**Kick-off: robot for the autumn contest**

Our robotics club needs one self-driving, three-wheel competition robot with a clear shell and a sensor head. It must find wooden cylinders on an arena floor and drive up to them. We build one this year.

**Arena and driving**
- Gates are 250 mm wide and 400 mm high. The robot passes them whichever way it faces.
- The floor is level painted board with joints up to 1 mm. Indoors, dry, 10 to 35 °C.
- Speed at least 0.15 m/s, with a stop within 50 mm.
- It moves off in any direction without first turning its body.
- It counts its own travel in steps of 2 mm or finer.
- Mass at most 2.2 kg.

**Seeing**
- It notices obstacles all round.
- It measures the distance to a cylinder from 100 mm ahead of its shell out to 1 m. It covers 240 degrees within one second, with the body standing still.
- Spectators sit close, so any beam that could hurt their eyes stays below level.

**Power and use**
- It runs on AA cells, because we own the chargers. One set lasts half an hour of driving.
- A stop switch is within reach from outside, and programs are loaded with the shell closed.
- Three members write the software side by side, and each must be able to run his share alone.
- Spectators should see the works.

**Rough handling**
- Its whole weight on one wheel.
- 50 N on the shell when it runs into a wall.
- A 30 N push down near the head's rim while the other hand holds the body.

**Money and means**
- Materials and bought parts: at most 900 euros. Members' hours are free.
- We are a small prototype workshop with printers, a lathe, a mill, saws, a laser cutter, a sheet brake, heaters and forming gear, a router and an electronics bench. Local firms cast, mould, plate and weld for us, and we buy from the usual hobby and industrial catalogues.

# The design

**What the brief comes down to**

I plan for 1.8 kg, or 18 N. That is 6 N on each wheel, and 18 N when one wheel takes it all. The push on the head acts 61 mm off the axis: 30 × 61 = 1,830 N·mm into everything below it. With one robot to build, no part may need costly tooling, and 900 euros must cover every motor.

**Getting about**

1. *Three steered, driven wheels.* Two driven wheels and a castor cannot move off sideways. Three fixed roller wheels can and save three motors, but their rollers slip sideways and spoil the travel count. Each of my wheels steers 90 degrees either way and runs in both directions, which covers every heading.

2. *Hobby servos for all seven large motions.* Industrial gearmotors with encoders would use up much of the budget. A standard servo gives 0.40 N·m at stall, an estimated 0.15 N·m continuously, and 375 degrees/s. The three wheel servos are reworked to turn endlessly.
   - Wheel: 1.8 kg × 1.5 m/s² ÷ 3 × 0.029 m = 0.026 N·m.
   - Steering: 6 N × 0.8 friction × about 3 mm of contact patch = 0.014 N·m.

3. *Tyres of 58 mm.* At 375 degrees/s they give 0.19 m/s. A 40 mm tyre would give 0.13 m/s and miss the target.

4. *Steering axes through the tyres, 60 mm from the centre.* The support triangle then stays the same at every steering angle. The axes stand 104 mm apart, and each module sweeps a 47 mm radius, so neighbours clear by 10 mm. At full lock a battery pack's corner reaches 94 mm from the centre, inside a shell of 97 mm. A wider stance would tip later, but it needs a larger shell, and the gates leave only about 15 mm each side.

5. *A striped disc on each wheel.* It has 48 stripes in two tracks a quarter pitch apart. That gives 192 counts a turn, or 182 mm ÷ 192 = 0.95 mm each.

6. *A clear bent bracket under each steering servo.* It is 2 mm polycarbonate with a bonded 1 mm ply. One tyre's 18 N acts 7.9 mm from the drive servo's front edge. On 22.5 × 2 mm that is 9.5 MPa, without counting the ply.

**Eighteen cells low down**

7. *Two separate supplies.* Twelve cells in series feed the servos through a 6 V converter. Six feed the logic through a 5 V regulator, so a stalled servo cannot reset a processor. Three stalled and four running servos draw 3 × 0.8 + 4 × 0.15 = 3.0 A at 6 V. That is about 1.5 A from the cells, under the 2 A fuse.

8. *Packs beside and between the modules.* Pairs ride on the modules, and fours hang under the chassis between them. This keeps the weight of the cells low. The price is ground clearance: a small pack's snap ends 3 mm above the floor.

**A tower that takes a hand on the head**

9. *Chassis, column and three posts.* The chassis is a 150 × 3 mm clear acrylic disc with three lobes for the large packs. A column 12 mm thick would have to take 1,830 N·mm on a 6 mm lever, over 300 N at its edge. Three posts at 44 mm radius bring the bending load down to 28 N on the worst post.

10. *One processor card per wheel module.* Three equal 64 mm cards and a power board stack on a bus, so each programmer has his own card. The top card also serves turret and head.

**Turning the head past a servo's half turn**

11. *A toothed belt, 24 to 16 teeth.* A servo straight under the head would give 180 degrees. The belt gives 270, at 562 degrees/s. A head of about 0.28 kg at 50 mm radius, brought to speed in 0.1 s, needs 0.07 N·m. The drive gives 0.095 continuously and 0.25 at stall.

12. *A hollow shaft in two ball bearings.* The bearings' centres are 20.2 mm apart, so the push on the head loads each with 1,830 ÷ 20.2 = 91 N. Four cores pass through the 8 mm bore and twist, which saves a slip ring. A third bearing over the servo's pulley takes about half of the belt's pull off the plastic spline.

**Seeing the floor without dazzling anyone**

13. *Eight infrared pods, 45 degrees apart,* watch all round, about 260 mm above the floor.

14. *A fixed laser and receiver under a tilting mirror.* Tilting both optics would move their leads too. The mirror stands 324 mm up and turns 17.6 degrees each way, so the beam runs from 1 to 71 degrees below level. A pin in a curved slot stops it at both ends. Even with all its 14 g sitting 5 mm off the axis it would need only 0.0007 N·m, and the geared stepper gives 0.03.

**A clear shell in two parts**

15. *A rolled band and a formed dome.* One formed cover would be about 230 mm deep on 196 mm width and would thin badly. The PETG dome is 128.5 mm deep. The 1 mm polycarbonate band needs no tool and slides off for service.

16. *Wall knocks go through three standoffs.* 50 N bends a side board by 50 × 14 × 34 ÷ 48 = 496 N·mm, or 55 MPa in the glass laminate. The aluminium bracket behind it sees about 100 MPa at its screw hole.

**Making one of each**
- Laser-cut acrylic: chassis, head plate.
- Routed polycarbonate, which a laser would char: band (rolled), module brackets (bent hot), stiffening plies.
- Vacuum-formed PETG over a turned plug: dome. Its skirt has 3 degrees of draft.
- Laser-cut 5052 aluminium: decks, servo plate, bearing bridge, nut plates and bent brackets. Board-bracket holes lie near the bend and are drilled afterwards.
- Turned 6061 aluminium: wheels, column, housing, shaft, hub, pulleys, mirror carrier. Belt grooves are milled.
- Black ABS rod: pods. Engraving sheet: striped discs.
- Etched boards: eleven, of five kinds.
- Bought: servos, stepper, bearings, belt, O-ring tyres, holders, optics, connectors, spacers, fasteners.

**Leads**
- The leads of the drive servos and small packs hang in free loops, each at least 20 mm longer than full steering needs. They pass one 12 mm grommeted hole, 19 mm off the centre.
- Plugs are keyed. Leads through the grommet or shaft get their plugs after threading.

**Assembly and service**
1. Fit grommet, column and posts to the chassis, then steering servos and side boards.
2. Build the modules aside with their small packs, push them on their splines, then add wheels and large packs.
3. Stack deck, power board and cards, and plug in the leads.
4. Build the turret drive on its deck and set it on the stack. Pull the servo plate outward to tighten the belt, and clamp it.
5. Slide on the band, fit the dome with switch and serial jack.
6. Fix the hub, then screw on the finished head.

The small packs are peeled off to change their cells; the large packs' cells come out sideways. Two large packs have cells close to the band, which must be pressed aside.

**Check against the brief**
The model that follows has neither the low sensors nor a faster sweep. Both hold up its release, the sweep until the club has answered, and so do the laser's test out to 1 m and the pricing of the parts list.
- Gates: met. 219 mm across the circle swept by the switch lever, 346 mm high.
- Mass: not yet shown against 2.2 kg. The 1.8 kg is an estimate; the model's boards are bare, and its cells weigh 23 g where rechargeable ones weigh about 27 g, 72 g more in all. The pieces must be totalled, then weighed.
- Speed: met by calculation, 0.19 m/s at the servos' unloaded speed and 0.19 × (1 − 0.026 ÷ 0.40) = 0.18 m/s under the ramp's load. Stop: 12 mm at 1.5 m/s² under power; with the power cut, to be tested.
- Any direction: met. Travel steps: met, 0.95 mm.
- Floor joints: met standing, with 3 mm clearance. The brackets' sag in motion is to be tested.
- Obstacles all round: missed. The pods look out about 260 mm up, so lower obstacles are left to the scanner, whose 270 degrees leave a blind sector. A second ring of infrared pairs must look out low on the shell; their number, leads and room within the 219 mm circle are to be worked out. Detection is to be tested.
- Cylinder distance: the beam meets the floor from 57 mm ahead of the shell. Accuracy out to 1 m is to be tested.
- Sweep: missed. The head turns 270 degrees, and 240 degrees take 0.43 s plus ramps. But one pass reads a single ring of floor, so the whole field out to 1 m takes several passes and more than a second. Question to the club: may it take longer? If not, an upright laser line and a fast camera must replace the single spot, at more cost and computing; whether any cylinder at 1 m slips between two pictures is to be tested.
- Beam below level: met by the laser's class. The stops alone don't assure it: as drawn, the laser stays 1 degree below on a level floor, but an error of 0.1 mm at the mirror's stop shifts the beam by 1.5 degrees, and a tipping robot would raise it. So the laser is a class 1 module, which is harmless even when it points up, and not a stronger one of class 3A. Whether its weaker light still measures out to 1 m is to be tested. The pods' weak, spread infrared does go out level.
- Half an hour: met by calculation. Seven running servos take 0.26 Ah and the logic 0.19 Ah, at 85% converter efficiency, from cells of about 2 Ah.
- Switch, closed-shell loading, separate programming: met. The switch on the dome cuts both supplies, the jack reaches every card through card 1, and each card runs its own module.
- Visible works: met. Band and dome are clear and have no liner; a card one, 44 mm high, would hide the steering servos from the side. Seen straight on, a side board still covers about two thirds of each steering servo; the rest shows above and below it.
- Indoor use: met for a dry hall; bearings and servos need no special sealing. Not shown for 35 °C: (7 × 0.15 × 6 + 0.47 × 5) ÷ 0.85 = 10 W warms a shell without a fan. The temperature inside is to be worked out, and vents cut if cells or plastics get too hot.
- Weight on one wheel: bracket met, 9.5 MPa where polycarbonate yields at about 60; the servos' plastic bearings and the chassis are to be tested.
- Wall knock: board and bracket met for a knock at a standoff; the laminate bears over 300 MPa, and the bracket yields at about 190. Servo ears, chassis, the band between standoffs and the switch lever, which sticks out beyond the shell, are to be tested.
- Push on the head: shaft met at about 15 MPa, against a yield point of about 275; head plate, spacer stack and chassis to be tested.
- 900 euros: not costed; the parts list must be priced before release. Hobby servos, flat sheet and a single forming plug serve it.

Weak spots:
- It tips easily. With the centre of gravity an estimated 110 mm up and 6 mm off the axis, the limit is (30 − 6) ÷ 110 × 9.81 = 2.1 m/s², so the cards cap the ramp at 1.5. Standing free, about 11 N on the head's rim can lift a wheel. This stays open until the centre of gravity is measured and the club says whether it wants a wider stance and shell.
- There is nothing to gather cylinders with, and no mount kept for it.
- The servos have no brakes.

design.py (build123d, millimetres) builds the pieces and their assembly, and ends with product, the parts list, where each made piece names the folder of its shop programs. Part 1 of 3:

FILE: design.py
"""Three-wheel competition robot: three steered wheel modules under a clear shell, and a belt-driven sensor head."""

import math

from build123d import *


# Heights (_Z) count from the plane that the tyres touch. Angles run round the body's axis.

# Standard hobby servo, from its base; the case reaches SERVO_NEAR and SERVO_FAR from the shaft
SERVO_NEAR, SERVO_FAR, SERVO_W = 10.2, 30.4, 19.8
SERVO_SEAMS, SERVO_TOP, SERVO_HUMP, SERVO_CROWN = (3, 24), 34.6, 35.8, 36.6
EAR_Z, EAR_T, EAR_L, EAR_HOLE = 26.5, 2.5, 6.4, 4.2
EAR_X, EAR_Y = (-14, 34), 5  # servo hole pattern 48 x 10
CASE_SCREW_X, CASE_SCREW_Y = (-7.6, 27.8), 7.3
CASE_SCREW_L, CASE_BORE, CASE_THREAD_END = 30, 2.2, 30  # a case screw passes two shells freely and bites in the gear cover
GROMMET_Z, GROMMET_L = 4.3, 5
SPLINE_D, SPLINE_TEETH, SPLINE_TOP, JOURNAL_Z = 5.8, 24, 39.8, 28  # 24-tooth servo spline
HORN_D, HORN_T, HORN_FACE, HORN_HUB, HORN_SCREW_R = 24, 2, 41.6, 37.1, 9.5
HORN_SEAT_D, HORN_SCREW_ROOM = HORN_D + 0.1, 5.5

# Wheel
TYRE_D, CORD = 58, 3
RIM_D, WHEEL_W, WHEEL_POCKET = 55.5, 7, 2.6
DISC_D, DISC_BORE, DISC_T = 53, 25, 0.8
STRIPES, STRIPE_WIDTHS, STRIPE_DEPTH, TRACK_STEP_R = 48, (1, 1.3, 1.4, 1.7), 0.25, 21.5
AXLE_Z = TYRE_D / 2

# Wheel module: x along the wheel's axis, the origin on the steering axis
STATION_R, STATIONS, STEERED, STEER_RANGE = 60, (-72, 168, 48), (-52, 24, -18), 90
SERVO_BACK = WHEEL_POCKET - WHEEL_W / 2 - HORN_FACE
TAPE_T, STRIP, STRIP_Z = 1, (8, 28), 45  # hook-and-loop strips
DOUBLER_T, DOUBLER_X, DOUBLER_HOLE = 1, (-38, 4.2), 6.4  # a clear ply under the bracket seats the drive servo and stiffens the neck at the horn
BRACKET_Z, BRACKET_T, BRACKET_BEND = AXLE_Z + SERVO_FAR + DOUBLER_T, 2, 2
NOSE_R, BRACKET_Y, UPRIGHT_END = 15, (-10.5, 12), 17.5
TAB_X, TAB_Y, TAB_END, TAB_NOTCH = -8.6, (-29, -14.7), 30, (5.5, 12.4)  # carries the reader
TONGUE_W, TONGUE_Y, TONGUE_PLAY = 3.5, -12.7, 0.2  # locates the small pack
TIE_X, TIE_W, TIE_T, TIE_NOTCH = -28, 2.5, 0.9, 3
SIDE_TIE_HEADS, UNDER_TIE_HEADS = ((10, 4), (24, 6)), ((None, 0), (12, 1))
READER_Y, READER_Z, READER_SIZE = -20.5, 43.5, (17, 27)
READER_HOLES, READER_HOLE, READER_SCREW = [(-4.5, y) for y in (-10, 10)], 2.2, (5, 4.5, 0.6)  # M2: length, and a wafer head that the small pack passes
TRACK_R, TRACK_ANGLE = (18, 24.5), 58  # where the two sensors look
READER_PADS = [(-5.5, y) for y in (-4.5, -1.5, 1.5, 4.5)]
NOSE_PLUG, NOSE_PLUG_AT, NOSE_PLUG_TURN = (11, 4.5, 2.6), (9, 3.5), 115

# AA holders with 9 V snaps
CELL_D, CELL_L, CELL_ROOM = 14.3, 50.3, 14.6  # IEC LR6
HOLDER_L, HOLDER_END, HOLDER_LIP, CONTACT_T = 57.5, 1.5, 2.7, 0.5
TWIN, TWIN_CELL_X, TWIN_CHANNEL = (26, 16), 7.6, (0, -5.9)
TWIN_LEAD_Z, TWIN_WINDOW = 28, (-7, 2.3, 11)  # the leads leave low at the side, toward the module's back
QUAD, QUAD_CORNER, QUAD_CELL, QUAD_CHANNEL = (31, 27), 6, (7.5, 7.6), (13, 0)
QUAD_SLIT, QUAD_LEAD_HOLE = (5.5, 2, 19), 1.5
FUSE_D, FUSE_L, FUSE_Z, CHANNEL_PITCH, CHANNEL_W = 2.4, 7, 48.5, 2.2, 2.5  # an axial fuse in each holder's channel
STUD_PITCH, STUD_D, STUD_H = 12.7, 5.8, 3  # PP3 snap
SNAP, SNAP_H = (27, 13.5), 5.8
TWIN_X, TWIN_Z = -26.5, 66.3
TWIN_Y = -(SERVO_W + TWIN[1]) / 2 - TAPE_T
QUAD_R, QUAD_ANGLES, QUAD_TURNS = 72, (-132, -12, 108), (227, -46, 247)
QUAD_PILOT, QUAD_SCREW, QUAD_PIN_X, QUAD_SEAT = (2.3, 14), (2.9, 13), -13, (33, 26, 5)  # a tapping screw in the holder's centre post, and a dowel

# Chassis
CHASSIS_D, CHASSIS_T = 150, 3
STEER_BASE = BRACKET_Z + BRACKET_T + HORN_FACE
CHASSIS_Z = STEER_BASE - EAR_Z - EAR_T - CHASSIS_T
LEAD_HOLE_D, LEAD_HOLE_R, LEAD_HOLE_ANGLE = 12, 19, -128
BUSH_BORE, BUSH_D, BUSH_LIP, BUSH_BARB, BUNDLE_D = 8, 15, 1.5, 0.6, 7.3  # a clear push-in grommet, and the leads' bundle in it
SLEEVE_D, SLEEVE_ANGLES, LACING_R, LACING_ANGLES = 3.6, (-53, -28), 71.4, (-51, -38, -29.5)

# Side boards and the shell's standoffs
BOARD_T = 1.6
SIDE_X, SIDE_SPAN, SIDE_HEIGHT, STANDOFF_Z = 14.5, (-18, 38), (-10, 14), 86
SIDE_PADS_OUT = [(x, y) for x in (-15.6, -12.4) for y in (7.4, 10.6)]
SIDE_PADS_IN = [(x, y) for x in (27, 30.2) for y in (7.4, 10.6)]
SIDE_TEST_PADS = [(18.5 + 3.2 * k, -8) for k in range(4)]
LEAD_TIE_AT, LEAD_TIE_SPAN, LEAD_TIE_HOLE, LACING_T = (35, 9), 4.6, 2.2, 0.6
ANGLE_T, ANGLE_W, ANGLE_FOOT, ANGLE_TOP = 2, 7, -8.5, 4  # board bracket
STANDOFF_L, STANDOFF_AF, STANDOFF_NUTS = 16, 4, 3

# Shell
BAND_R, BAND_T, BAND_Z, BAND_TOP = 97, 1, 13, 128
LAP_ANGLE, LAP_HALF, LAP_R, LAP_STEP, LAP_SCREW_Z, LAP_SCREW_HALF = 21, 13, 94, 1.15, 40, 5.5
LAP_FLAT = math.sqrt((BAND_R + LAP_STEP - LAP_R) ** 2 - (BAND_R - LAP_R) ** 2)
LAP_START = LAP_ANGLE - math.degrees(math.atan2(LAP_FLAT, BAND_R - LAP_R))
DOME_R, DOME_T, DOME_FOOT, DOME_CENTRE_Z, DOME_DRAFT, DOME_HOLE, DOME_SCREW_Z = 94.5, 1, 116, 150, 3, 20, 122
DOME_SCREWS = (18, 120, 222)  # the first one also closes the lap
SWITCH_ANGLE, JACK_ANGLE, PANEL_Z, PANEL_HOLE = STATIONS[1], 5, 138, 6.4  # in the dome's skirt; the switch is over a wheel and goes down for off

# Column and card stack
COLUMN_L, COLUMN_D, COLUMN_STUD, COLUMN_PILOT_L, COLUMN_RELIEF = 20, 12, 10.5, 1.5, (4.6, 2)
POST_R, POST_ANGLES, POST_EAR = 44, (30, 150, 270), 10  # three posts hand the stack's load to the chassis beside the servos
CARD, CARD_HOLES, DECK_T, PLATE_T = 64, 54, 2, 3
SHORT_SPACER, SPACER, LONG_SPACER = 10, 11, 35
BUS_X, BUS_ROWS, BUS_PITCH, BUS_H = -18, 8, 2.54, 8.5  # stacking connector at 0.1 inch
CARD_DECK_Z = CHASSIS_Z + CHASSIS_T + COLUMN_L
POWER_Z = CARD_DECK_Z + PLATE_T + SHORT_SPACER
CARD_Z = [POWER_Z + k * (BOARD_T + SPACER) for k in (1, 2, 3)]
TURRET_DECK_Z = CARD_Z[-1] + BOARD_T + LONG_SPACER
SOCKET_L, SOCKET_H, SOCKET_DEPTH, PLUG_OUT, PIN_PITCH, PLUG_GRIP = 7.6, 4.8, 4.8, 2.2, 2, 0.04  # JST PH
EDGE = CARD / 2 - 1
# Ports: x, y, the way they face, poles
CARD_PORTS = {"drive": (-8, -EDGE, -90, 3), "steer": (8, -EDGE, -90, 3), "turret": (-16, EDGE, 90, 3), "encoder": (EDGE, -10, 0, 4), "link": (EDGE, 10, 0, 4)}
TWIN_PORTS = [(-EDGE, y, 180, 2) for y in (-14, 0, 14)]
QUAD_PORTS = [(x, EDGE, 90, 2) for x in (-14, 14, 0)]
SWITCH_PORT = (EDGE, 12, 0, 4)
# Micro-Fit 3.0, for the large packs and the switch: length and height of socket and plug, and the pegs by the number of poles
POWER_PITCH, POWER_SOCKET, POWER_PLUG, POWER_PINS_BACK = 3, (9.9, 4.4), (14, 3.2), 8.92
POWER_PEGS, POWER_PEG_HOLE = {2: [(-4.6, 0)], 4: [(-4.6, y) for y in (-2.35, 2.35)]}, 3

# Turret drive, HTD 5M belt
BELT_PITCH, BELT_TEETH, BELT_W, BELT_BACK, BELT_LINE, BELT_SPAN = 5, 36, 9, 1.5, 0.57, 39.5
SERVO_TEETH, TURRET_TEETH, GROOVE_W, GROOVE_DEPTH, TOOTH_FACE = 24, 16, 3.3, 2.2, 10.5
PULLEY_POCKET, PULLEY_FLANGE_D, PULLEY_FLANGE_T = 1, 41, 1.5
PULLEY_HUB_D, PULLEY_HUB_L, PULLEY_NOSE_D, PULLEY_NOSE_L = 28, 7, 14.5, 1
BEARING_BORE, BEARING_D, BEARING_W, BEARING_FLANGE = 12, 21, 5, (23, 1.1)  # F6801
SEAT_PLAY, SEAT_GRIP, JOURNAL_GRIP = 0.02, 0.01, 0.005  # outer rings slide into retaining compound (H7), inner rings are pressed (m5, and k5 on the journal)
BEARING_SEAT, SHAFT_SEAT, SHAFT_EASED = BEARING_D + SEAT_PLAY, BEARING_BORE + SEAT_GRIP, BEARING_BORE - 0.1
HOUSING_D, HOUSING_L, HOUSING_BELOW, HOUSING_FLANGE_D, HOUSING_FLANGE_T, HOUSING_SCREW_R = 26, 23, 12.5, 40, 4, 16.3
SHAFT_D, SHAFT_BORE, SHAFT_TAIL, SHAFT_FLAT, CLIP_GROOVE = 14, 8, 4, 5.5, (11.5, 1.1)  # DIN 471 groove
TENSION_SLOT, TENSION_Y, SLIDE_Y, SLIDE_ARM, NUT_PLATE_W, NUT_PLATE_T = 2, 10, (4, 46), (30, 60), 7, 3  # the servo rides on a sliding plate
OUTBOARD_BORE, OUTBOARD_D, OUTBOARD_W, JOURNAL_COLLAR = 8, 16, 5, (9, 0.5)  # a 688 bearing over the servo's pulley
BRIDGE_SPAN, BRIDGE_POST, BRIDGE_W, BRIDGE_BOSS = 50, 22, 10, 24
TURRET_RANGE = 135
HOUSING_Z = TURRET_DECK_Z + DECK_T - HOUSING_BELOW
SLIDE_Z = TURRET_DECK_Z + DECK_T
TURRET_SERVO_Z = SLIDE_Z - EAR_T - EAR_Z
BRIDGE_Z = SLIDE_Z + PLATE_T + BRIDGE_POST
SHAFT_Z = HOUSING_Z - BEARING_FLANGE[1] - SHAFT_TAIL
PULLEY_Z = HOUSING_Z + HOUSING_L + BEARING_FLANGE[1]
PULLEY_L = PULLEY_NOSE_L + TOOTH_FACE + PULLEY_HUB_L
BELT_Z = TURRET_SERVO_Z + HORN_FACE - PULLEY_POCKET + PULLEY_FLANGE_T + 0.3

# Head: x toward the scanner
HEAD_Z, HEAD_D, HEAD_T, HEAD_TURN = 280, 140, 3, 88
HUB_D, HUB_L, HUB_FLANGE_D, HUB_FLANGE_T, HUB_SPIGOT, HUB_SCREW_R, HUB_SET_Z = 18, 14, 30, 4, (16, 2.5), 11.5, 5
SHAFT_L = HEAD_Z + 2 - SHAFT_Z
PODS, POD_R, POD_D, POD_L = 8, 61, 15, 30
POD_EYES, LED_SEAT_X, POD_PIN_X = (-17, -25), -0.5, -5
SPARE_HOLE_D, SPARE_HOLE_R, SPARE_HOLE_ANGLE = 2.4, 56, 215
HEAD_BOARD_D, HEAD_BOARD_BORE, HEAD_POST_R, HEAD_POSTS = 84, 32, 22, (60, 180, 300)
HEAD_BOARD_Z = HEAD_Z - SPACER - BOARD_T
POD_ANGLES = [(k + 0.5) * 360 / PODS for k in range(PODS)]
HEAD_PORTS = {"optics": (0, 5), "stepper": (45, 5), "link": (180, 6)}  # angle, poles; the link brings the supply, so its plug fits no other socket
HEAD_PORT_R, HEAD_SLOT_R, HEAD_SLOT = HEAD_BOARD_D / 2 - 1, 51.5, (13, 6)
HEAD_TIE_X, HEAD_TIE_SPAN = -37, 5.6

# Laser scanner
SCAN_X, OPTIC_Y, OPTIC_D, OPTIC_L, OPTIC_STUB, FILTER = 45, 10, 13, 18, 9, (10, 2)
SCAN_T, SCAN_SPAN, SCAN_FOOT, SCAN_WALL, SCAN_TOP, SCAN_CORNER, MIRROR_RISE = 1.5, (29, 52.5), -19, 28.5, 63, 3, 41
RECEIVER_FLAT, BEAM_NOTCH_X, BEAM_NOTCH_W = 3.4, 56, 30
STEPPER_D, STEPPER_L, STEPPER_OFFSET, STEPPER_EARS, STEPPER_SHAFT = 28, 19, 8, 35, (5, 10, 3)
CARRIER_D, CARRIER_L, CARRIER_HUB, CARRIER_BORE_L, CARRIER_SET, MIRROR = 12, 44, 10, 7.5, 4, (32, 12, 1.5)
CARRIER_HUB_D, STOP_R, STOP_SLOT = 20, 7.8, 2.6  # a dowel in the hub runs in a slot of the bracket
MIRROR_TILT, MIRROR_RANGE = 63, 100 * 360 / 2048  # between its stops the beam goes from 1 to 71 degrees below level, as drawn

# Fasteners: clearance holes, washers, nuts
CLEAR = {2: 2.4, 2.5: 2.9, 3: 3.4, 6: 6.2, 8: 8.4}
WASHERS = {2: (2.2, 5, 1), 2.5: (2.7, 6, 0.5), 6: (6.4, 12, 1.6)}
PAN_HEADS = {2: (4, 1.6), 2.5: (5, 2.1), 3: (5.6, 2.4)}
CHEESE_HEADS = {2: (3.8, 1.4), 2.5: (4.5, 1.8)}
EDGE_BREAK = 0.3
PIN_D, PIN_L, PIN_DEPTH, PIN_HOLE = 2, 6, 3.5, 2.2  # the dowels are grooved pins DIN 1474, pressed in grooved end first
PIN_RIDGES, PIN_RIDGE_D, PIN_RIDGE_W = 3, 2.1, 0.3  # the ridges grip in a hole of 2 H11
CLINCH_SHANK, CLINCH_BODY = (4.2, 0.9), (6.3, 1.5)  # self-clinching nut M3

# Cores of the leads, over their insulation
SERVO_CORE, TWIN_CORE, QUAD_CORE, SIGNAL_CORE, THIN_CORE, SWITCH_CORE = 1.1, 1, 1.2, 0.8, 0.65, 1.6

UP = (Align.CENTER, Align.CENTER, Align.MIN)
DOWN = (Align.CENTER, Align.CENTER, Align.MAX)
CUT = Mode.SUBTRACT


def polar(r, angle):
    return r * math.cos(math.radians(angle)), r * math.sin(math.radians(angle))


def spread(x0, x1, y0, y1):
    """A rectangle between two pairs of edges."""
    with BuildSketch(mode=Mode.PRIVATE) as s:
        Polygon((x0, y0), (x1, y0), (x1, y1), (x0, y1), align=None)
    return s.sketch


def half_section(points):
    """A turned outline (radius, height), to be revolved about z."""
    with BuildSketch(Plane.XZ, mode=Mode.PRIVATE) as s:
        Polygon(*points, align=None)
    return s.sketch


def flange_section(plane, t, r, reach):
    """A right-angle bend that starts at the plane's origin, on the sheet's inner face, and a leg that ends at y = reach."""
    with BuildSketch(plane, mode=Mode.PRIVATE) as s:
        with Locations((0, r)):
            Circle(r + t)
            Circle(r, mode=CUT)
        add(spread(0, r + t, -t, r), mode=Mode.INTERSECT)
        add(spread(r, r + t, r, reach))
    return s.sketch


def spline_section(z):
    with BuildSketch(Plane.XY.offset(z), mode=Mode.PRIVATE) as s:
        Polygon(*[polar(SPLINE_D / 2 - 0.25 * (k % 2), 180 * k / SPLINE_TEETH) for k in range(2 * SPLINE_TEETH)], align=None)
    return s.sketch


def pulley_radius(teeth):
    return teeth * BELT_PITCH / (2 * math.pi) - BELT_LINE


def groove_sections(teeth, z):
    with BuildSketch(Plane.XY.offset(z), mode=Mode.PRIVATE) as s:
        with PolarLocations(pulley_radius(teeth) - GROOVE_DEPTH + GROOVE_W / 2 + 0.5, teeth):
            SlotCenterToCenter(1, GROOVE_W)
    return s.sketch


# ---------------------------------------------------------------- wheel modules

def make_wheel():
    r, c = RIM_D / 2, EDGE_BREAK
    with BuildPart() as wheel:
        revolve(half_section([(HORN_SCREW_ROOM / 2, WHEEL_POCKET), (HORN_SEAT_D / 2, WHEEL_POCKET), (HORN_SEAT_D / 2, c), (HORN_SEAT_D / 2 + c, 0), (r - c, 0), (r, c),
                              (r, WHEEL_W - c), (r - c, WHEEL_W), (HORN_SCREW_ROOM / 2, WHEEL_W)]), Axis.Z)
        with BuildSketch(Plane.XZ):
            with Locations(((TYRE_D - CORD) / 2 + 1, WHEEL_W / 2)):
                SlotCenterToCenter(2, CORD)
        revolve(axis=Axis.Z, mode=CUT)
        with PolarLocations(HORN_SCREW_R, 2, 90):
            Cylinder(2.5 / 2, WHEEL_W, align=UP, mode=CUT)  # M2.5 for the horn
    return wheel.part


def stripe_outline(inset=0):
    """One stripe of the code disc, along x. The outer track is a quarter pitch ahead of the inner one."""
    ahead = math.radians(360 / STRIPES / 4)
    middle = [(DISC_BORE / 2 - 1, 0), (TRACK_STEP_R - 0.6, 0), (TRACK_STEP_R + 0.6, ahead), (DISC_D / 2 + 1, ahead)]
    return [(r, r * turn + side * (w / 2 - inset)) for side in (-1, 1) for (r, turn), w in list(zip(middle, STRIPE_WIDTHS))[::-side]]


def make_encoder_disc():
    with BuildPart() as disc:
        with BuildSketch():
            Circle(DISC_D / 2)
            Circle(DISC_BORE / 2, mode=CUT)
        extrude(amount=DISC_T)
        with BuildSketch(Plane.XY.offset(DISC_T)):
            with PolarLocations(0, STRIPES):
                Polygon(*stripe_outline(), align=None)
        extrude(amount=-STRIPE_DEPTH, mode=CUT)
    return disc.part


TONGUE_X = TIE_X + TIE_NOTCH / 2
TAB_HOLES = [(READER_Y + y, READER_Z + z - BRACKET_Z) for y, z in READER_HOLES]


def bracket_base():
    back, tab = SERVO_BACK + BRACKET_BEND, TAB_X + BRACKET_BEND
    with BuildSketch(mode=Mode.PRIVATE) as s:
        Circle(NOSE_R)
        add(spread(back, tab, TAB_Y[0], BRACKET_Y[0]), mode=CUT)
        add(spread(back, 0, *BRACKET_Y))
        add(spread(tab, 0, TAB_Y[0], 0))
        with Locations((TIE_X, SERVO_W / 2 + 2), (TIE_X, -SERVO_W / 2 - 2)):
            Rectangle(TIE_NOTCH, 4, mode=CUT)
        add(spread(TONGUE_X, TONGUE_X + TONGUE_W, TONGUE_Y, 0))
        Circle(HORN_SCREW_ROOM / 2, mode=CUT)
        with PolarLocations(HORN_SCREW_R, 2, 90):
            Circle(CLEAR[2.5] / 2, mode=CUT)
    return s.sketch


def make_module_bracket():
    with BuildPart() as bracket:
        extrude(bracket_base(), BRACKET_T, dir=(0, 0, 1))
        for x, (y0, y1), end in ((SERVO_BACK, BRACKET_Y, UPRIGHT_END), (TAB_X, TAB_Y, TAB_END)):
            side = Plane((x + BRACKET_BEND, y1, 0), x_dir=(-1, 0, 0), z_dir=(0, -1, 0))
            extrude(flange_section(side, BRACKET_T, BRACKET_BEND, BRACKET_Z - end), y1 - y0, dir=(0, -1, 0))
        with BuildSketch(Plane.YZ.offset(SERVO_BACK)):
            with Locations(*[(y, AXLE_Z + CASE_SCREW_X[0] - BRACKET_Z) for y in (-CASE_SCREW_Y, CASE_SCREW_Y)]):
                Circle(CLEAR[2] / 2)
        extrude(amount=-BRACKET_T, mode=CUT)
        with BuildSketch(Plane.YZ.offset(TAB_X)):
            with Locations((TAB_Y[0], READER_Z - BRACKET_Z)):
                RectangleRounded(2 * TAB_NOTCH[0], TAB_NOTCH[1], 1)  # for the reader's leads
            with Locations(*TAB_HOLES):
                Circle(READER_HOLE / 2)
        extrude(amount=-BRACKET_T, mode=CUT)
    return bracket.part


def make_bracket_doubler():
    with BuildPart() as doubler:
        with BuildSketch():
            add(bracket_base())
            add(spread(*DOUBLER_X, -NOSE_R, 2 * NOSE_R), mode=Mode.INTERSECT)
            add(spread(TONGUE_X, TONGUE_X + TONGUE_W, TONGUE_Y, BRACKET_Y[0]), mode=CUT)
            with PolarLocations(HORN_SCREW_R, 2, 90):
                Circle(DOUBLER_HOLE / 2, mode=CUT)  # the horn screws' washers locate it
        extrude(amount=DOUBLER_T)
    return doubler.part


def make_pack_strip():
    with BuildPart() as strip:
        with BuildSketch():
            RectangleRounded(*STRIP, 1)
        extrude(amount=TAPE_T)
    return strip.part


def make_reader_board():
    with BuildPart() as board:
        with BuildSketch():
            RectangleRounded(*READER_SIZE, 1)
            with Locations(*READER_HOLES):
                Circle(READER_HOLE / 2, mode=CUT)
        extrude(amount=BOARD_T)
    return board.part


# ---------------------------------------------------------------- chassis and shell

STATION_PLACES = [Rot(0, 0, a) * Pos(STATION_R, 0) for a in STATIONS]
QUAD_PLACES = [Pos(*polar(QUAD_R, a)) * Rot(0, 0, turn) for a, turn in zip(QUAD_ANGLES, QUAD_TURNS)]
POSTS = [polar(POST_R, a) for a in POST_ANGLES]
LEAD_HOLE = polar(LEAD_HOLE_R, LEAD_HOLE_ANGLE)


def make_chassis():
    play = 0.2
    with BuildPart() as chassis:
        with BuildSketch():
            Circle(CHASSIS_D / 2)
            with Locations(*QUAD_PLACES):
                RectangleRounded(*QUAD_SEAT)  # a full seat for each large pack, with its screw, dowel and leads
                Circle(CLEAR[3] / 2, mode=CUT)
                with Locations((QUAD_PIN_X, 0)):
                    Circle(PIN_HOLE / 2, mode=CUT)
                with Locations((QUAD_CHANNEL[0] + 2, 0)):
                    SlotCenterToCenter(5, 4, mode=CUT)
            with Locations(*STATION_PLACES):
                with Locations((EAR_Y, -EAR_X[1])):
                    Circle(3.5)  # a full seat for the outermost screw
                with Locations((SERVO_W / 2 - play, (SERVO_NEAR - SERVO_FAR) / 2)):
                    Rectangle(2 * SERVO_W, SERVO_NEAR + SERVO_FAR + 2 * play, mode=CUT)
                with Locations((0, (SERVO_NEAR - SERVO_FAR) / 2)):
                    Rectangle(3, SERVO_NEAR + SERVO_FAR + 10, mode=CUT)
                with Locations(*[(y, -x) for x in EAR_X for y in (-EAR_Y, EAR_Y)]):
                    Circle(CLEAR[2] / 2, mode=CUT)
            Circle(CLEAR[6] / 2, mode=CUT)
            with Locations(*POSTS):
                Circle(CLEAR[3] / 2, mode=CUT)
            with Locations(LEAD_HOLE):
                Circle(LEAD_HOLE_D / 2, mode=CUT)
            with Locations(*[polar(LACING_R, a) for a in LACING_ANGLES]):
                Circle(2.4 / 2, mode=CUT)
        extrude(amount=CHASSIS_T)
    return chassis.part


ANGLE_Z = STEER_BASE - EAR_Z
ANGLE_WALL = SIDE_X - BOARD_T - ANGLE_T


def make_board_bracket():
    with BuildPart() as bracket:
        with BuildSketch():
            add(spread(ANGLE_FOOT, ANGLE_WALL - ANGLE_T, -ANGLE_W / 2, ANGLE_W / 2))
            with GridLocations(2 * EAR_Y, 0, 2, 1):
                Circle(CLEAR[2] / 2, mode=CUT)
        extrude(amount=ANGLE_T)
        side = Plane((ANGLE_WALL - ANGLE_T, 0, ANGLE_T), x_dir=(1, 0, 0), z_dir=(0, -1, 0))
        extrude(flange_section(side, ANGLE_T, ANGLE_T, STANDOFF_Z + ANGLE_TOP - ANGLE_Z - ANGLE_T), ANGLE_W / 2, both=True)
        with Locations(Plane((ANGLE_WALL, 0, STANDOFF_Z - ANGLE_Z), z_dir=(1, 0, 0))):
            Cylinder(CLEAR[2.5] / 2, ANGLE_T, align=UP, mode=CUT)
    return bracket.part


SIDE_HOLES = [(EAR_X[0], 0), (0, 0), (EAR_X[1], 0)]


def make_side_board():
    with BuildPart() as board:
        with BuildSketch():
            add(spread(*SIDE_SPAN, *SIDE_HEIGHT))
            with Locations(*SIDE_HOLES):
                Circle(2.7 / 2, mode=CUT)
            with Locations(LEAD_TIE_AT):
                with GridLocations(0, LEAD_TIE_SPAN, 1, 2):
                    Circle(LEAD_TIE_HOLE / 2, mode=CUT)
        extrude(amount=BOARD_T)
    return board.part


def radial(angle, z, r=0):
    """A place on the shell whose z points outward."""
    return Rot(0, 0, angle) * Pos(r, 0, z) * Rot(0, 90, 0)


LAP_CENTRE = (Rot(0, 0, LAP_START) * Pos(BAND_R - LAP_R, LAP_FLAT)).position
LAP_SCREWS = [LAP_ANGLE - LAP_SCREW_HALF, LAP_ANGLE + LAP_SCREW_HALF]


def make_band():
    first, last = LAP_ANGLE - LAP_HALF, LAP_ANGLE + LAP_HALF
    with BuildPart() as band:
        with BuildSketch():
            with BuildLine():
                ends = []
                for t in (0, BAND_T):
                    ring = CenterArc((0, 0), BAND_R + t, first, 360 + LAP_START - first)
                    lap = CenterArc(LAP_CENTRE, LAP_R + t, LAP_START, last - LAP_START)
                    Line(ring @ 1, lap @ 0)
                    ends.append((ring @ 0, lap @ 1))
                for inner, outer in zip(*ends):
                    Line(inner, outer)
            make_face()
        extrude(amount=BAND_TOP - BAND_Z)
        with Locations(*[radial(a, STANDOFF_Z - BAND_Z, BAND_R) for a in STATIONS]):
            Cylinder(CLEAR[2.5] / 2, 6, mode=CUT)
        with Locations(*[radial(a, LAP_SCREW_Z - BAND_Z, BAND_R) for a in LAP_SCREWS]):
            Cylinder(CLEAR[2] / 2, 6, mode=CUT)
        with Locations(*[radial(a, DOME_SCREW_Z - BAND_Z, BAND_R) for a in DOME_SCREWS]):
            Cylinder(CLEAR[2] / 2, 6, mode=CUT)  # dome screws
    return band.part


def dome_radius(z, inside=0):
    """The skirt's radius at height z."""
    draft = math.radians(DOME_DRAFT)
    return (DOME_R - inside + (DOME_CENTRE_Z - z) * math.sin(draft)) / math.cos(draft)


def dome_section(inside, foot=DOME_FOOT):
    """Half of what the dome's face encloses, about the centre of its crown."""
    with BuildSketch(Plane.XZ, mode=Mode.PRIVATE) as s:
        with BuildLine():
            crown = CenterArc((0, 0), DOME_R - inside, DOME_DRAFT, 90 - DOME_DRAFT)
            Polyline(crown @ 1, (0, foot - DOME_CENTRE_Z), (dome_radius(foot, inside), foot - DOME_CENTRE_Z), crown @ 0)
        make_face()
    return s.sketch


PANEL_PLACES = [radial(a, PANEL_Z - DOME_CENTRE_Z, dome_radius(PANEL_Z)) * Rot(0, -DOME_DRAFT, 0) for a in (SWITCH_ANGLE, JACK_ANGLE)]


def make_dome():
    with BuildPart() as dome:
        revolve(dome_section(0), Axis.Z)
        revolve(dome_section(DOME_T), Axis.Z, mode=CUT)
        Cylinder(DOME_HOLE / 2, DOME_R + 1, align=UP, mode=CUT)
        with Locations(*[radial(a, DOME_SCREW_Z - DOME_CENTRE_Z, DOME_R) for a in DOME_SCREWS]):
            Cylinder(CLEAR[2] / 2, 8, mode=CUT)
        with Locations(*PANEL_PLACES):
            Cylinder(PANEL_HOLE / 2, 6, mode=CUT)
    return dome.part


# ---------------------------------------------------------------- column and cards

def make_column():
    r, end, relief = COLUMN_D / 2, COLUMN_L / 2, COLUMN_RELIEF[0] / 2
    pilot, neck, tip = end + COLUMN_PILOT_L, end + COLUMN_PILOT_L + COLUMN_RELIEF[1], end + COLUMN_STUD
    with BuildPart() as column:
        revolve(half_section([(0, 0), (r, 0), (r, end - EDGE_BREAK), (r - EDGE_BREAK, end), (3, end), (3, pilot), (relief, pilot), (relief, neck), (3, neck),
                              (3, tip - 0.7), (2.3, tip), (0, tip)]), Axis.Z)
        mirror(about=Plane.XY)
    return column.part


CARD_CORNERS = [(x * CARD_HOLES / 2, y * CARD_HOLES / 2) for x in (-1, 1) for y in (-1, 1)]
BUS_PINS = [(x * BUS_PITCH / 2, (k - (BUS_ROWS - 1) / 2) * BUS_PITCH) for k in range(BUS_ROWS) for x in (-1, 1)]


def make_card_deck():
    with BuildPart() as deck:
        with BuildSketch():
            RectangleRounded(CARD, CARD, 5)
            for post in POSTS:
                SlotCenterPoint([v / 2 for v in post], post, POST_EAR)
            Circle(CLEAR[6] / 2, mode=CUT)
            with Locations(*CARD_CORNERS, *POSTS):
                Circle(CLEAR[3] / 2, mode=CUT)
        extrude(amount=PLATE_T)
    return deck.part


def card_blank():
    with BuildPart() as board:
        with BuildSketch():
            RectangleRounded(CARD, CARD, 3)
            with Locations(*CARD_CORNERS):
                Circle(3.2 / 2, mode=CUT)
            with Locations(*[(BUS_X + x, y) for x, y in BUS_PINS]):
                Circle(1 / 2, mode=CUT)
        extrude(amount=BOARD_T)
    return board.part


def make_power_board():
    with BuildPart() as board:
        add(card_blank())
        for x, y, facing, poles in (SWITCH_PORT, *QUAD_PORTS):
            with Locations(Pos(x, y) * Rot(0, 0, facing)):
                with Locations(*POWER_PEGS[poles]):
                    Cylinder(POWER_PEG_HOLE / 2, BOARD_T, align=UP, mode=CUT)
    return board.part


def make_processor_card():
    return card_blank()


# ---------------------------------------------------------------- turret drive

HOUSING_SCREWS = [polar(HOUSING_SCREW_R, a) for a in (30, 150, 270)]
TURRET_EARS = [(y, BELT_SPAN + x) for x in EAR_X for y in (-EAR_Y, EAR_Y)]
CLINCH_NUTS = [(side * CARD_HOLES / 2, TENSION_Y) for side in (-1, 1)]
TENSION_SCREWS = CLINCH_NUTS + [corner for corner in CARD_CORNERS if corner[1] > 0]
BRIDGE_POSTS = [(side * BRIDGE_SPAN / 2, BELT_SPAN) for side in (-1, 1)]
SLIDE_CLEAR_R = HOUSING_FLANGE_D / 2 + TENSION_SLOT / 2 + 0.5


def make_turret_deck():
    with BuildPart() as deck:
        with BuildSketch():
            RectangleRounded(CARD, CARD, 5)
            with Locations((0, CARD / 2)):
                RectangleRounded(SERVO_W + 1, CARD - 2 * SLIDE_CLEAR_R, 1, mode=CUT)
            Circle(HOUSING_D / 2 + 0.1, mode=CUT)
            with Locations(*CARD_CORNERS, *HOUSING_SCREWS):
                Circle(CLEAR[3] / 2, mode=CUT)
            with Locations(*CLINCH_NUTS):
                Circle(CLINCH_SHANK[0] / 2, mode=CUT)
        extrude(amount=DECK_T)
    return deck.part


def make_servo_plate():
    length = SERVO_NEAR + SERVO_FAR
    with BuildPart() as plate:
        with BuildSketch():
            with Locations((0, sum(SLIDE_Y) / 2)):
                RectangleRounded(CARD + 1, SLIDE_Y[1] - SLIDE_Y[0], 5)
            with Locations((0, BELT_SPAN + (SERVO_FAR - SERVO_NEAR) / 2)):
                RectangleRounded(*SLIDE_ARM, 6)
                RectangleRounded(SERVO_W + 0.4, length + 0.4, 0.5, mode=CUT)
                SlotOverall(length + 10, 2.4, rotation=90, mode=CUT)
            Circle(SLIDE_CLEAR_R, mode=CUT)
            with Locations(*TENSION_SCREWS):
                SlotCenterToCenter(TENSION_SLOT, CLEAR[3], rotation=90, mode=CUT)
            with Locations(*TURRET_EARS, *BRIDGE_POSTS):
                Circle(CLEAR[3] / 2, mode=CUT)
        extrude(amount=PLATE_T)
    return plate.part


def make_pulley_bridge():
    with BuildPart() as bridge:
        with BuildSketch():
            SlotCenterToCenter(BRIDGE_SPAN, BRIDGE_W)
            Circle(BRIDGE_BOSS / 2)
            Circle((OUTBOARD_D + SEAT_PLAY) / 2, mode=CUT)
            with GridLocations(BRIDGE_SPAN, 0, 2, 1):
                Circle(CLEAR[3] / 2, mode=CUT)
        extrude(amount=PLATE_T)
    return bridge.part


def make_nut_plate():
    with BuildPart() as plate:
        with BuildSketch():
            SlotCenterToCenter(2 * EAR_Y, NUT_PLATE_W)
            with GridLocations(2 * EAR_Y, 0, 2, 1):
                Circle(3 / 2, mode=CUT)
        extrude(amount=NUT_PLATE_T)
    return plate.part


def make_bearing_housing():
    bore, r, flange, top, c = BEARING_SEAT / 2, HOUSING_D / 2, HOUSING_FLANGE_D / 2, HOUSING_BELOW + HOUSING_FLANGE_T, EDGE_BREAK
    with BuildPart() as housing:
        revolve(half_section([(bore, c), (bore + c, 0), (r - 0.5, 0), (r, 0.5), (r, HOUSING_BELOW), (flange, HOUSING_BELOW), (flange, top), (r, top),
                              (r, HOUSING_L - 0.5), (r - 0.5, HOUSING_L), (bore + c, HOUSING_L), (bore, HOUSING_L - c)]), Axis.Z)
        with Locations(*HOUSING_SCREWS):
            Cylinder(3 / 2, HOUSING_L, align=UP, mode=CUT)
    return housing.part


SHAFT_STEPS = (PULLEY_Z + PULLEY_L - SHAFT_Z, HEAD_Z - HUB_L - SHAFT_Z)
SHAFT_FLATS, SHAFT_FLAT_L = (SHAFT_STEPS[0] - PULLEY_HUB_L / 2, SHAFT_STEPS[1] + HUB_SET_Z), 5
SHAFT_RELIEF = (SHAFT_TAIL + BEARING_W + 0.5, PULLEY_Z - SHAFT_Z - BEARING_W - 0.5)  # eased between the two seats


def make_turret_shaft():
    bore, seat, eased, groove, c = SHAFT_BORE / 2, SHAFT_SEAT / 2, SHAFT_EASED / 2, CLIP_GROOVE[0] / 2, 0.5
    clip, (low, high) = SHAFT_TAIL - CLIP_GROOVE[1], SHAFT_RELIEF
    with BuildPart() as shaft:
        revolve(half_section([(bore, c), (bore + c, 0), (eased - c, 0), (eased, c), (eased, clip), (groove, clip), (groove, SHAFT_TAIL), (seat, SHAFT_TAIL),
                              (seat, low), (eased, low + c), (eased, high - c), (seat, high),
                              (seat, SHAFT_STEPS[0]), (SHAFT_D / 2, SHAFT_STEPS[0]), (SHAFT_D / 2, SHAFT_STEPS[1]), (seat, SHAFT_STEPS[1]),
                              (seat, SHAFT_L - c), (seat - c, SHAFT_L), (bore + c, SHAFT_L), (bore, SHAFT_L - c)]), Axis.Z)
        with Locations(*[(SHAFT_FLAT + 1, 0, z) for z in SHAFT_FLATS]):
            Box(2, SHAFT_D, SHAFT_FLAT_L, mode=CUT)
    return shaft.part


HUB_BORE = BEARING_BORE + 0.04


def make_turret_pulley():
    bore, r, hub, c = HUB_BORE / 2, pulley_radius(TURRET_TEETH), PULLEY_NOSE_L + TOOTH_FACE, EDGE_BREAK
    with BuildPart() as pulley:
        revolve(half_section([(bore, 0), (PULLEY_NOSE_D / 2, 0), (PULLEY_NOSE_D / 2, PULLEY_NOSE_L), (r, PULLEY_NOSE_L), (r, hub), (PULLEY_HUB_D / 2, hub),
                              (PULLEY_HUB_D / 2, PULLEY_L - c), (PULLEY_HUB_D / 2 - c, PULLEY_L), (bore + c, PULLEY_L), (bore, PULLEY_L - c)]), Axis.Z)
        extrude(groove_sections(TURRET_TEETH, PULLEY_NOSE_L), TOOTH_FACE, mode=CUT)
        with Locations(radial(0, PULLEY_L - PULLEY_HUB_L / 2)):
            Cylinder(3 / 2, PULLEY_HUB_D, align=UP, mode=CUT)
    return pulley.part


JOURNAL_D, JOURNAL_FOOT = OUTBOARD_BORE + JOURNAL_GRIP, PULLEY_FLANGE_T + TOOTH_FACE + JOURNAL_COLLAR[1]
JOURNAL_TOP = JOURNAL_FOOT + OUTBOARD_W + EDGE_BREAK


def make_servo_pulley():
    r, top, collar, journal, c = pulley_radius(SERVO_TEETH), PULLEY_FLANGE_T + TOOTH_FACE, JOURNAL_COLLAR[0] / 2, JOURNAL_D / 2, EDGE_BREAK
    with BuildPart() as pulley:
        revolve(half_section([(HORN_SCREW_ROOM / 2, PULLEY_POCKET), (HORN_SEAT_D / 2, PULLEY_POCKET), (HORN_SEAT_D / 2, c), (HORN_SEAT_D / 2 + c, 0), (PULLEY_FLANGE_D / 2, 0),
                              (PULLEY_FLANGE_D / 2, PULLEY_FLANGE_T), (r, PULLEY_FLANGE_T), (r, top), (collar, top), (collar, JOURNAL_FOOT),
                              (journal, JOURNAL_FOOT), (journal, JOURNAL_TOP - c), (journal - c, JOURNAL_TOP), (HORN_SCREW_ROOM / 2, JOURNAL_TOP)]), Axis.Z)
        extrude(groove_sections(SERVO_TEETH, PULLEY_FLANGE_T), TOOTH_FACE, mode=CUT)
        with PolarLocations(HORN_SCREW_R, 2, 90):
            Cylinder(2.5 / 2, top, align=UP, mode=CUT)
    return pulley.part


# ---------------------------------------------------------------- head

HUB_SCREWS = [polar(HUB_SCREW_R, a) for a in (0, 120, 240)]


def make_head_hub():
    bore, under, spigot, top, c = HUB_BORE / 2, HUB_L - HUB_FLANGE_T, HUB_SPIGOT[0] / 2, HUB_L + HUB_SPIGOT[1], EDGE_BREAK
    with BuildPart() as hub:
        revolve(half_section([(bore, c), (bore + c, 0), (HUB_D / 2 - c, 0), (HUB_D / 2, c), (HUB_D / 2, under), (HUB_FLANGE_D / 2, under), (HUB_FLANGE_D / 2, HUB_L),
                              (spigot, HUB_L), (spigot, top - 0.5), (spigot - 0.5, top), (bore, top)]), Axis.Z)
        with Locations(*[(x, y, under) for x, y in HUB_SCREWS]):
            Cylinder(3 / 2, HUB_FLANGE_T, align=UP, mode=CUT)
        with Locations(radial(0, HUB_SET_Z)):
            Cylinder(3 / 2, HUB_D, align=UP, mode=CUT)
    return hub.part


def make_head_plate():
    with BuildPart() as plate:
        with BuildSketch():
            Circle(HEAD_D / 2)
            Circle(HUB_SPIGOT[0] / 2 + 0.1, mode=CUT)
            with Locations(*HUB_SCREWS, *[polar(HEAD_POST_R, a) for a in HEAD_POSTS]):
                Circle(CLEAR[3] / 2, mode=CUT)
            with PolarLocations(POD_R, PODS, POD_ANGLES[0]):
                Circle(3.2 / 2, mode=CUT)
                with Locations((POD_PIN_X, 0)):
                    Circle(PIN_HOLE / 2, mode=CUT)  # a dowel aims each pod
            with Locations(polar(SPARE_HOLE_R, SPARE_HOLE_ANGLE)):
                Circle(SPARE_HOLE_D / 2, mode=CUT)
            with Locations((HEAD_D / 2, 0)):
                RectangleRounded(HEAD_D - 2 * BEAM_NOTCH_X, BEAM_NOTCH_W, 2, mode=CUT)  # lets the beam down to the floor
            with Locations((SCAN_X, -OPTIC_Y), (SCAN_X, OPTIC_Y)):
                Circle(CLEAR[8] / 2, mode=CUT)
            for port in ("stepper", "link"):
                with PolarLocations(HEAD_SLOT_R, 1, HEAD_PORTS[port][0]):
                    SlotOverall(*HEAD_SLOT, rotation=90, mode=CUT)
            with Locations((HEAD_TIE_X, -HEAD_TIE_SPAN / 2), (HEAD_TIE_X, HEAD_TIE_SPAN / 2)):
                Circle(LEAD_TIE_HOLE / 2, mode=CUT)
        extrude(amount=HEAD_T)
    return plate.part


POD_THREAD, POD_DRILLED, POD_EYE_D, POD_SEAT_D = 8.5, 11, 5.1, 6
PIN_DRILL, POD_PIN_DRILLED = 1.9, 5


def make_sensor_pod():
    r, c = POD_D / 2, 1
    with BuildPart() as pod:
        revolve(half_section([(0, -POD_L), (r - c, -POD_L), (r, c - POD_L), (r, 0), (3 / 2, 0), (3 / 2, -POD_THREAD), (2.5 / 2, -POD_THREAD), (2.5 / 2, -POD_DRILLED), (0, -POD_DRILLED - 0.75)]), Axis.Z)
        with Locations(*[radial(0, z, LED_SEAT_X) for z in POD_EYES]):
            Cylinder(POD_EYE_D / 2, POD_D, align=UP, mode=CUT)
            Cylinder(POD_SEAT_D / 2, POD_D, align=DOWN, mode=CUT)
        with Locations((POD_PIN_X, 0)):
            Cylinder(PIN_D / 2, POD_PIN_DRILLED, align=DOWN, mode=CUT)
        with Locations((POD_PIN_X, 0, -POD_PIN_DRILLED)):
            Cone(0, PIN_DRILL / 2, 0.3 * PIN_DRILL, align=DOWN, mode=CUT)
    return pod.part


def make_head_board():
    with BuildPart() as board:
        with BuildSketch():
            Circle(HEAD_BOARD_D / 2)
            Circle(HEAD_BOARD_BORE / 2, mode=CUT)
            with Locations(*[polar(HEAD_POST_R, a) for a in HEAD_POSTS]):
                Circle(3.2 / 2, mode=CUT)
        extrude(amount=BOARD_T)
    return board.part


STEPPER_HOLES = [(SCAN_X - STEPPER_OFFSET, MIRROR_RISE + side * STEPPER_EARS / 2) for side in (-1, 1)]
STEPPER_BOSS_HOLE = 9.3


def optic_holes():
    """A round hole for the laser, and one with a flat that lays the receiver's sensing axis along the line to the laser."""
    with BuildSketch(mode=Mode.PRIVATE) as s:
        with Locations((SCAN_X, -OPTIC_Y), (SCAN_X, OPTIC_Y)):
            Circle(CLEAR[8] / 2)
        add(spread(SCAN_X - OPTIC_D, SCAN_X - RECEIVER_FLAT - 0.1, 0, 2 * OPTIC_Y), mode=CUT)
    return s.sketch


def stepper_holes():
    """Heights count from the bracket's foot. The ends of the curved slot are the mirror's stops."""
    swing = MIRROR_RANGE - math.degrees((STOP_SLOT - PIN_D) / 2 / STOP_R)
    with BuildSketch(mode=Mode.PRIVATE) as s:
        with Locations((SCAN_X, MIRROR_RISE)):
            Circle(STEPPER_BOSS_HOLE / 2)
        with Locations(*STEPPER_HOLES):
            Circle(CLEAR[3] / 2)
        with BuildLine(mode=Mode.PRIVATE):
            run = CenterArc((SCAN_X, MIRROR_RISE), STOP_R, 180 - MIRROR_TILT - swing, 2 * swing)
        SlotArc(run, STOP_SLOT)
    return s.sketch

def make_scanner_bracket():
    with BuildPart() as bracket:
        with BuildSketch():
            add(spread(*SCAN_SPAN, SCAN_FOOT, SCAN_WALL - SCAN_T))
            add(optic_holes(), mode=CUT)
        extrude(amount=SCAN_T)
        side = Plane((SCAN_SPAN[0], SCAN_WALL - SCAN_T, SCAN_T), x_dir=(0, 1, 0), z_dir=(1, 0, 0))
        extrude(flange_section(side, SCAN_T, SCAN_T, SCAN_TOP - SCAN_T), SCAN_SPAN[1] - SCAN_SPAN[0], dir=(1, 0, 0))
        fillet(bracket.edges().filter_by(Axis.Z).group_by(Axis.Y)[0] + bracket.edges().filter_by(Axis.Y).group_by(Axis.Z)[-1], SCAN_CORNER)
        with BuildSketch(Plane.XZ.offset(-SCAN_WALL)):
            add(stepper_holes())
        extrude(amount=-SCAN_T, mode=CUT)
    return bracket.part


CARRIER_BORE = STEPPER_SHAFT[0] + 0.05


def make_mirror_carrier():
    r, hub, c = CARRIER_D / 2, CARRIER_HUB_D / 2, EDGE_BREAK
    with BuildPart() as carrier:
        revolve(half_section([(CARRIER_BORE / 2, 0), (hub - c, 0), (hub, c), (hub, CARRIER_HUB - c), (hub - c, CARRIER_HUB), (r, CARRIER_HUB), (r, CARRIER_L),
                              (0, CARRIER_L), (0, CARRIER_BORE_L + 1.5), (CARRIER_BORE / 2, CARRIER_BORE_L)]), Axis.Z)
        with BuildSketch(Plane.XY.offset(CARRIER_HUB)):
            add(spread(-MIRROR[2], r, -r, r))
        extrude(amount=CARRIER_L - CARRIER_HUB, mode=CUT)
        with Locations(radial(0, CARRIER_SET)):
            Cylinder(3 / 2, CARRIER_HUB_D, align=UP, mode=CUT)
        with Locations((-STOP_R, 0)):
            Cylinder(PIN_D / 2, CARRIER_HUB, align=UP, mode=CUT)
    return carrier.part


# ---------------------------------------------------------------- bought parts

def servo_case(drive):
    length, middle = SERVO_NEAR + SERVO_FAR, (SERVO_FAR - SERVO_NEAR) / 2
    with BuildPart() as case:
        with BuildSketch():
            with Locations((middle, 0)):
                RectangleRounded(length, SERVO_W, 1)
        extrude(amount=SERVO_TOP)
        chamfer(case.edges().group_by(Axis.Z)[0] + case.edges().group_by(Axis.Z)[-1], 0.7)
        for z in SERVO_SEAMS:
            with BuildSketch(Plane.XY.offset(z)):
                with Locations((middle, 0)):
                    Rectangle(length + 2, SERVO_W + 2)
                    RectangleRounded(length - 0.4, SERVO_W - 0.4, 0.8, mode=CUT)
            extrude(amount=0.25, mode=CUT)
        with BuildSketch(Plane.XY.offset(SERVO_TOP)):
            Circle(8.8)
            add(spread(0, 26, -8, 8))
        extrude(amount=SERVO_HUMP - SERVO_TOP)
        with Locations((0, 0, SERVO_HUMP)):
            Cylinder(6.5, SERVO_CROWN - SERVO_HUMP, align=UP)
            with Locations((18, 0)):
                Box(11, 14, 0.15, align=DOWN, mode=CUT)
        for root, hole, out in ((-SERVO_NEAR, EAR_X[0], -1), (SERVO_FAR, EAR_X[1], 1))[:1 if drive else 2]:  # a drive servo's far ear is cut off
            tip = root + out * EAR_L
            with BuildSketch(Plane.XY.offset(EAR_Z)):
                Polygon((root - out, -9.3), (tip - out, -9.3), (tip, -8.3), (tip, 8.3), (tip - out, 9.3), (root - out, 9.3), align=None)
                with Locations((hole, -EAR_Y), (hole, EAR_Y)):
                    Circle(EAR_HOLE / 2, mode=CUT)
                    with Locations((out * 2, 0)):
                        Rectangle(4, 2.4, mode=CUT)
            extrude(amount=EAR_T, dir=(0, 0, 1))
            with BuildSketch(Plane.XZ):
                Polygon((root, EAR_Z + EAR_T), (root + out * 4.5, EAR_Z + EAR_T), (root, EAR_Z + EAR_T + 2), align=None)
            extrude(amount=0.75, both=True)
        with BuildSketch(Plane.YZ.offset(1 - SERVO_NEAR)):
            with Locations((0, GROMMET_Z)):
                RectangleRounded(7, 4.4, 1.5)
        extrude(amount=-GROMMET_L - 1)
        with Locations(*[(x, y) for x in CASE_SCREW_X[drive:] for y in (-CASE_SCREW_Y, CASE_SCREW_Y)]):
            Cylinder(1.7, 0.5, align=UP, mode=CUT)
            Box(2, 0.5, 1.2, align=UP, mode=CUT)
            Box(0.5, 2, 1.2, align=UP, mode=CUT)
        if drive:
            with Locations(*[(CASE_SCREW_X[0], y) for y in (-CASE_SCREW_Y, CASE_SCREW_Y)]):
                Cylinder(CASE_BORE / 2, SERVO_SEAMS[1], align=UP, mode=CUT)
                Cylinder(2 / 2, CASE_THREAD_END, align=UP, mode=CUT)
        with Locations((0, 0, JOURNAL_Z)):
            Cylinder(6.06 / 2, SERVO_CROWN, align=UP, mode=CUT)
    return case.part


def make_servo_case():
    return servo_case(False)


def make_drive_servo_case():
    return servo_case(True)


def make_servo_output():
    with BuildPart() as output:
        with Locations((0, 0, JOURNAL_Z)):
            Cylinder(6 / 2, HORN_HUB - JOURNAL_Z, align=UP)
        extrude(spline_section(HORN_HUB), SPLINE_TOP - HORN_HUB)
        with Locations((0, 0, SPLINE_TOP)):
            Cylinder(2.5 / 2, 7, align=DOWN, mode=CUT)
    return output.part


def make_horn():
    with BuildPart() as horn:
        Cylinder(HORN_D / 2, HORN_T, align=DOWN)
        Cylinder(9 / 2, HORN_FACE - HORN_HUB, align=DOWN)
        extrude(spline_section(HORN_HUB - HORN_FACE), SPLINE_TOP - HORN_HUB, mode=CUT)
        with Locations((0, 0), (0, HORN_SCREW_R), (0, -HORN_SCREW_R)):
            Cylinder(2.7 / 2, HORN_T, align=DOWN, mode=CUT)
        with PolarLocations(0, 4, 45):
            with Locations((6.5, -1.3), (6.5, 1.3), (9, 0)):
                Cylinder(1.2 / 2, HORN_T, align=DOWN, mode=CUT)
    return horn.part


def make_tyre():
    with BuildPart() as tyre:
        Torus((TYRE_D - CORD) / 2, CORD / 2)
    return tyre.part


def make_cable_ties(heads):
    """Two ties chained round servo and bracket. Each head: its height on the servo's free side, or None under the servo, and its tail."""
    y, z0, z1 = SERVO_W / 2, -SERVO_NEAR, BRACKET_Z + BRACKET_T - AXLE_Z
    with BuildPart() as ties:
        with BuildSketch(Plane.YZ):
            with Locations((0, (z0 + z1) / 2)):
                RectangleRounded(SERVO_W + 2 * TIE_T, z1 - z0 + 2 * TIE_T, TIE_T)
                Rectangle(SERVO_W, z1 - z0, mode=CUT)
        extrude(amount=TIE_W / 2, both=True)
        for height, tail in heads:
            head = Plane((0, y, z0 + height), x_dir=(1, 0, 0), z_dir=(0, 1, 0)) if height else Plane((0, y - 3.5, z0), x_dir=(1, 0, 0), z_dir=(0, 0, -1))
            with BuildSketch(head):
                RectangleRounded(4.6, 5, 0.8)
            extrude(amount=3.8)
            with BuildSketch(head.offset(3.8)):
                Rectangle(TIE_W, TIE_T if tail else 2.6)
            extrude(amount=tail or -2, mode=Mode.ADD if tail else CUT)
    return ties.part


def make_nose_plug():
    with BuildPart() as plug:
        Box(*NOSE_PLUG, align=UP)
        chamfer(plug.edges().filter_by(Axis.Z).group_by(Axis.X)[0], 0.8)
        with Locations((2, 0, NOSE_PLUG[2])):
            Box(0.3, NOSE_PLUG[1], 0.3, align=DOWN, mode=CUT)
    return plug.part


# Cells of a holder: x, y, and whether the plus pole points to the snap
TWIN_CELLS = [(TWIN_CELL_X, 0, True), (-TWIN_CELL_X, 0, False)]
QUAD_CELLS = [(x * QUAD_CELL[0], y * QUAD_CELL[1], x * y < 0) for y in (-1, 1) for x in (-1, 1)]
TWIN_STUDS = [(x * STUD_PITCH / 2, 0) for x in (-1, 1)]
QUAD_STUDS = [(x * STUD_PITCH / 2, QUAD_CELL[1]) for x in (-1, 1)]


def eyelet_places(cells, studs):
    """An eyelet meets each plus pole that no stud meets."""
    return [Pos(x, y, HOLDER_L) * Rot(180, 0, 0) if up else Pos(x, y, 0) for x, y, up in cells if not (up and y == studs[0][1])]


def finish_holder(cells, studs):
    with BuildPart(mode=Mode.PRIVATE) as rooms:
        with Locations(*[(x, y, HOLDER_END) for x, y, _ in cells]):
            Cylinder(CELL_ROOM / 2, HOLDER_L - 2 * HOLDER_END, align=UP)
        with Locations(*[(x, y, HOLDER_L) for x, y in studs]):
            Cylinder(3 / 2, HOLDER_END, align=DOWN)
        with Locations(*eyelet_places(cells, studs)):
            Cylinder(3 / 2, HOLDER_END, align=UP)
            Cylinder(4.2 / 2, 0.4, align=UP)
    return rooms.part


def make_twin_holder():
    with BuildPart() as holder:
        for reach, end in ((TWIN_CELL_X, 0), (TWIN_CELL_X + HOLDER_LIP, 9)):
            with BuildSketch(Plane.XY.offset(end)):
                SlotCenterToCenter(2 * TWIN_CELL_X, TWIN[1])
                Rectangle(2 * reach, TWIN[1], mode=Mode.INTERSECT)
            extrude(amount=HOLDER_L - 2 * end)
        with BuildSketch(Plane.XY, Plane.XY.offset(HOLDER_L - HOLDER_END)):
            RectangleRounded(*TWIN, 4)
        extrude(amount=HOLDER_END)
        add(finish_holder(TWIN_CELLS, TWIN_STUDS), mode=CUT)
        with BuildSketch(Plane.XY.offset(HOLDER_L)):
            with Locations(TWIN_CHANNEL):
                RectangleRounded(CHANNEL_PITCH + CHANNEL_W, CHANNEL_W, 0.5)
        extrude(amount=TWIN_Z - TWIN_LEAD_Z - HOLDER_L, mode=CUT)
        # The leads' window and the slot for the bracket's tongue are filed at assembly
        lead, tongue, x = TWIN_Z - TWIN_LEAD_Z, TWIN_Z - BRACKET_Z - BRACKET_T, TONGUE_X - TWIN_X
        with BuildSketch(Plane.XZ.offset(-TWIN_CHANNEL[1])):
            add(spread(*TWIN_WINDOW[:2], lead - 2, lead - 2 + TWIN_WINDOW[2]))
            add(spread(x - TONGUE_PLAY, x + TONGUE_W + TONGUE_PLAY, tongue - TONGUE_PLAY, tongue + BRACKET_T + TONGUE_PLAY))
        extrude(amount=TWIN[1] / 2, mode=CUT)
    return holder.part


def make_quad_holder():
    x, y = QUAD_CELL
    corner = QUAD[0] / 2 - x
    with BuildPart() as holder:
        for reach, end in ((y, 0), (y + HOLDER_LIP, 9)):
            with BuildSketch(Plane.XY.offset(end)):
                RectangleRounded(QUAD[0], 2 * (y + corner), corner)
                Rectangle(QUAD[0], 2 * reach, mode=Mode.INTERSECT)
                with Locations((0, y + 4), (0, -y - 4)):
                    Rectangle(2 * x, 2 * y, mode=CUT)
            extrude(amount=HOLDER_L - 2 * end)
        with BuildSketch(Plane.XY, Plane.XY.offset(HOLDER_L - HOLDER_END)):
            RectangleRounded(*QUAD, QUAD_CORNER)
        extrude(amount=HOLDER_END)
        add(finish_holder(QUAD_CELLS, QUAD_STUDS), mode=CUT)
        with BuildSketch():
            with Locations(QUAD_CHANNEL):
                SlotCenterToCenter(CHANNEL_PITCH, CHANNEL_W, rotation=90)
        extrude(amount=HOLDER_L - HOLDER_END, mode=CUT)
        with Locations(*[(side * (QUAD[0] - QUAD_SLIT[0]) / 2, 0, HOLDER_L / 2) for side in (-1, 1)]):
            Box(*QUAD_SLIT, mode=CUT)
        Cylinder(QUAD_PILOT[0] / 2, QUAD_PILOT[1], align=UP, mode=CUT)  # this and the dowel's hole are drilled through the chassis at assembly
        with Locations((QUAD_PIN_X, 0)):
            Cylinder(PIN_D / 2, PIN_DEPTH, align=UP, mode=CUT)
        with Locations((0, 0, HOLDER_L)):
            Cylinder(1 / 2, HOLDER_END, align=DOWN, mode=CUT)
            with Locations(*[(QUAD_CHANNEL[0], side * CHANNEL_PITCH / 2) for side in (-1, 1)]):
                Cylinder(QUAD_LEAD_HOLE / 2, HOLDER_END, align=DOWN, mode=CUT)
        with Locations((0, -y, HOLDER_L)):
            Box(2, 2.4, HOLDER_END, align=DOWN, mode=CUT)
            with Locations((-x, 0)):
                Cylinder(1.4 / 2, HOLDER_END, align=DOWN, mode=CUT)
    return holder.part


def make_fuse():
    with BuildPart() as fuse:
        Cylinder(FUSE_D / 2, FUSE_L, align=UP)
        fillet(fuse.edges().filter_by(GeomType.CIRCLE), 0.5)
    return fuse.part
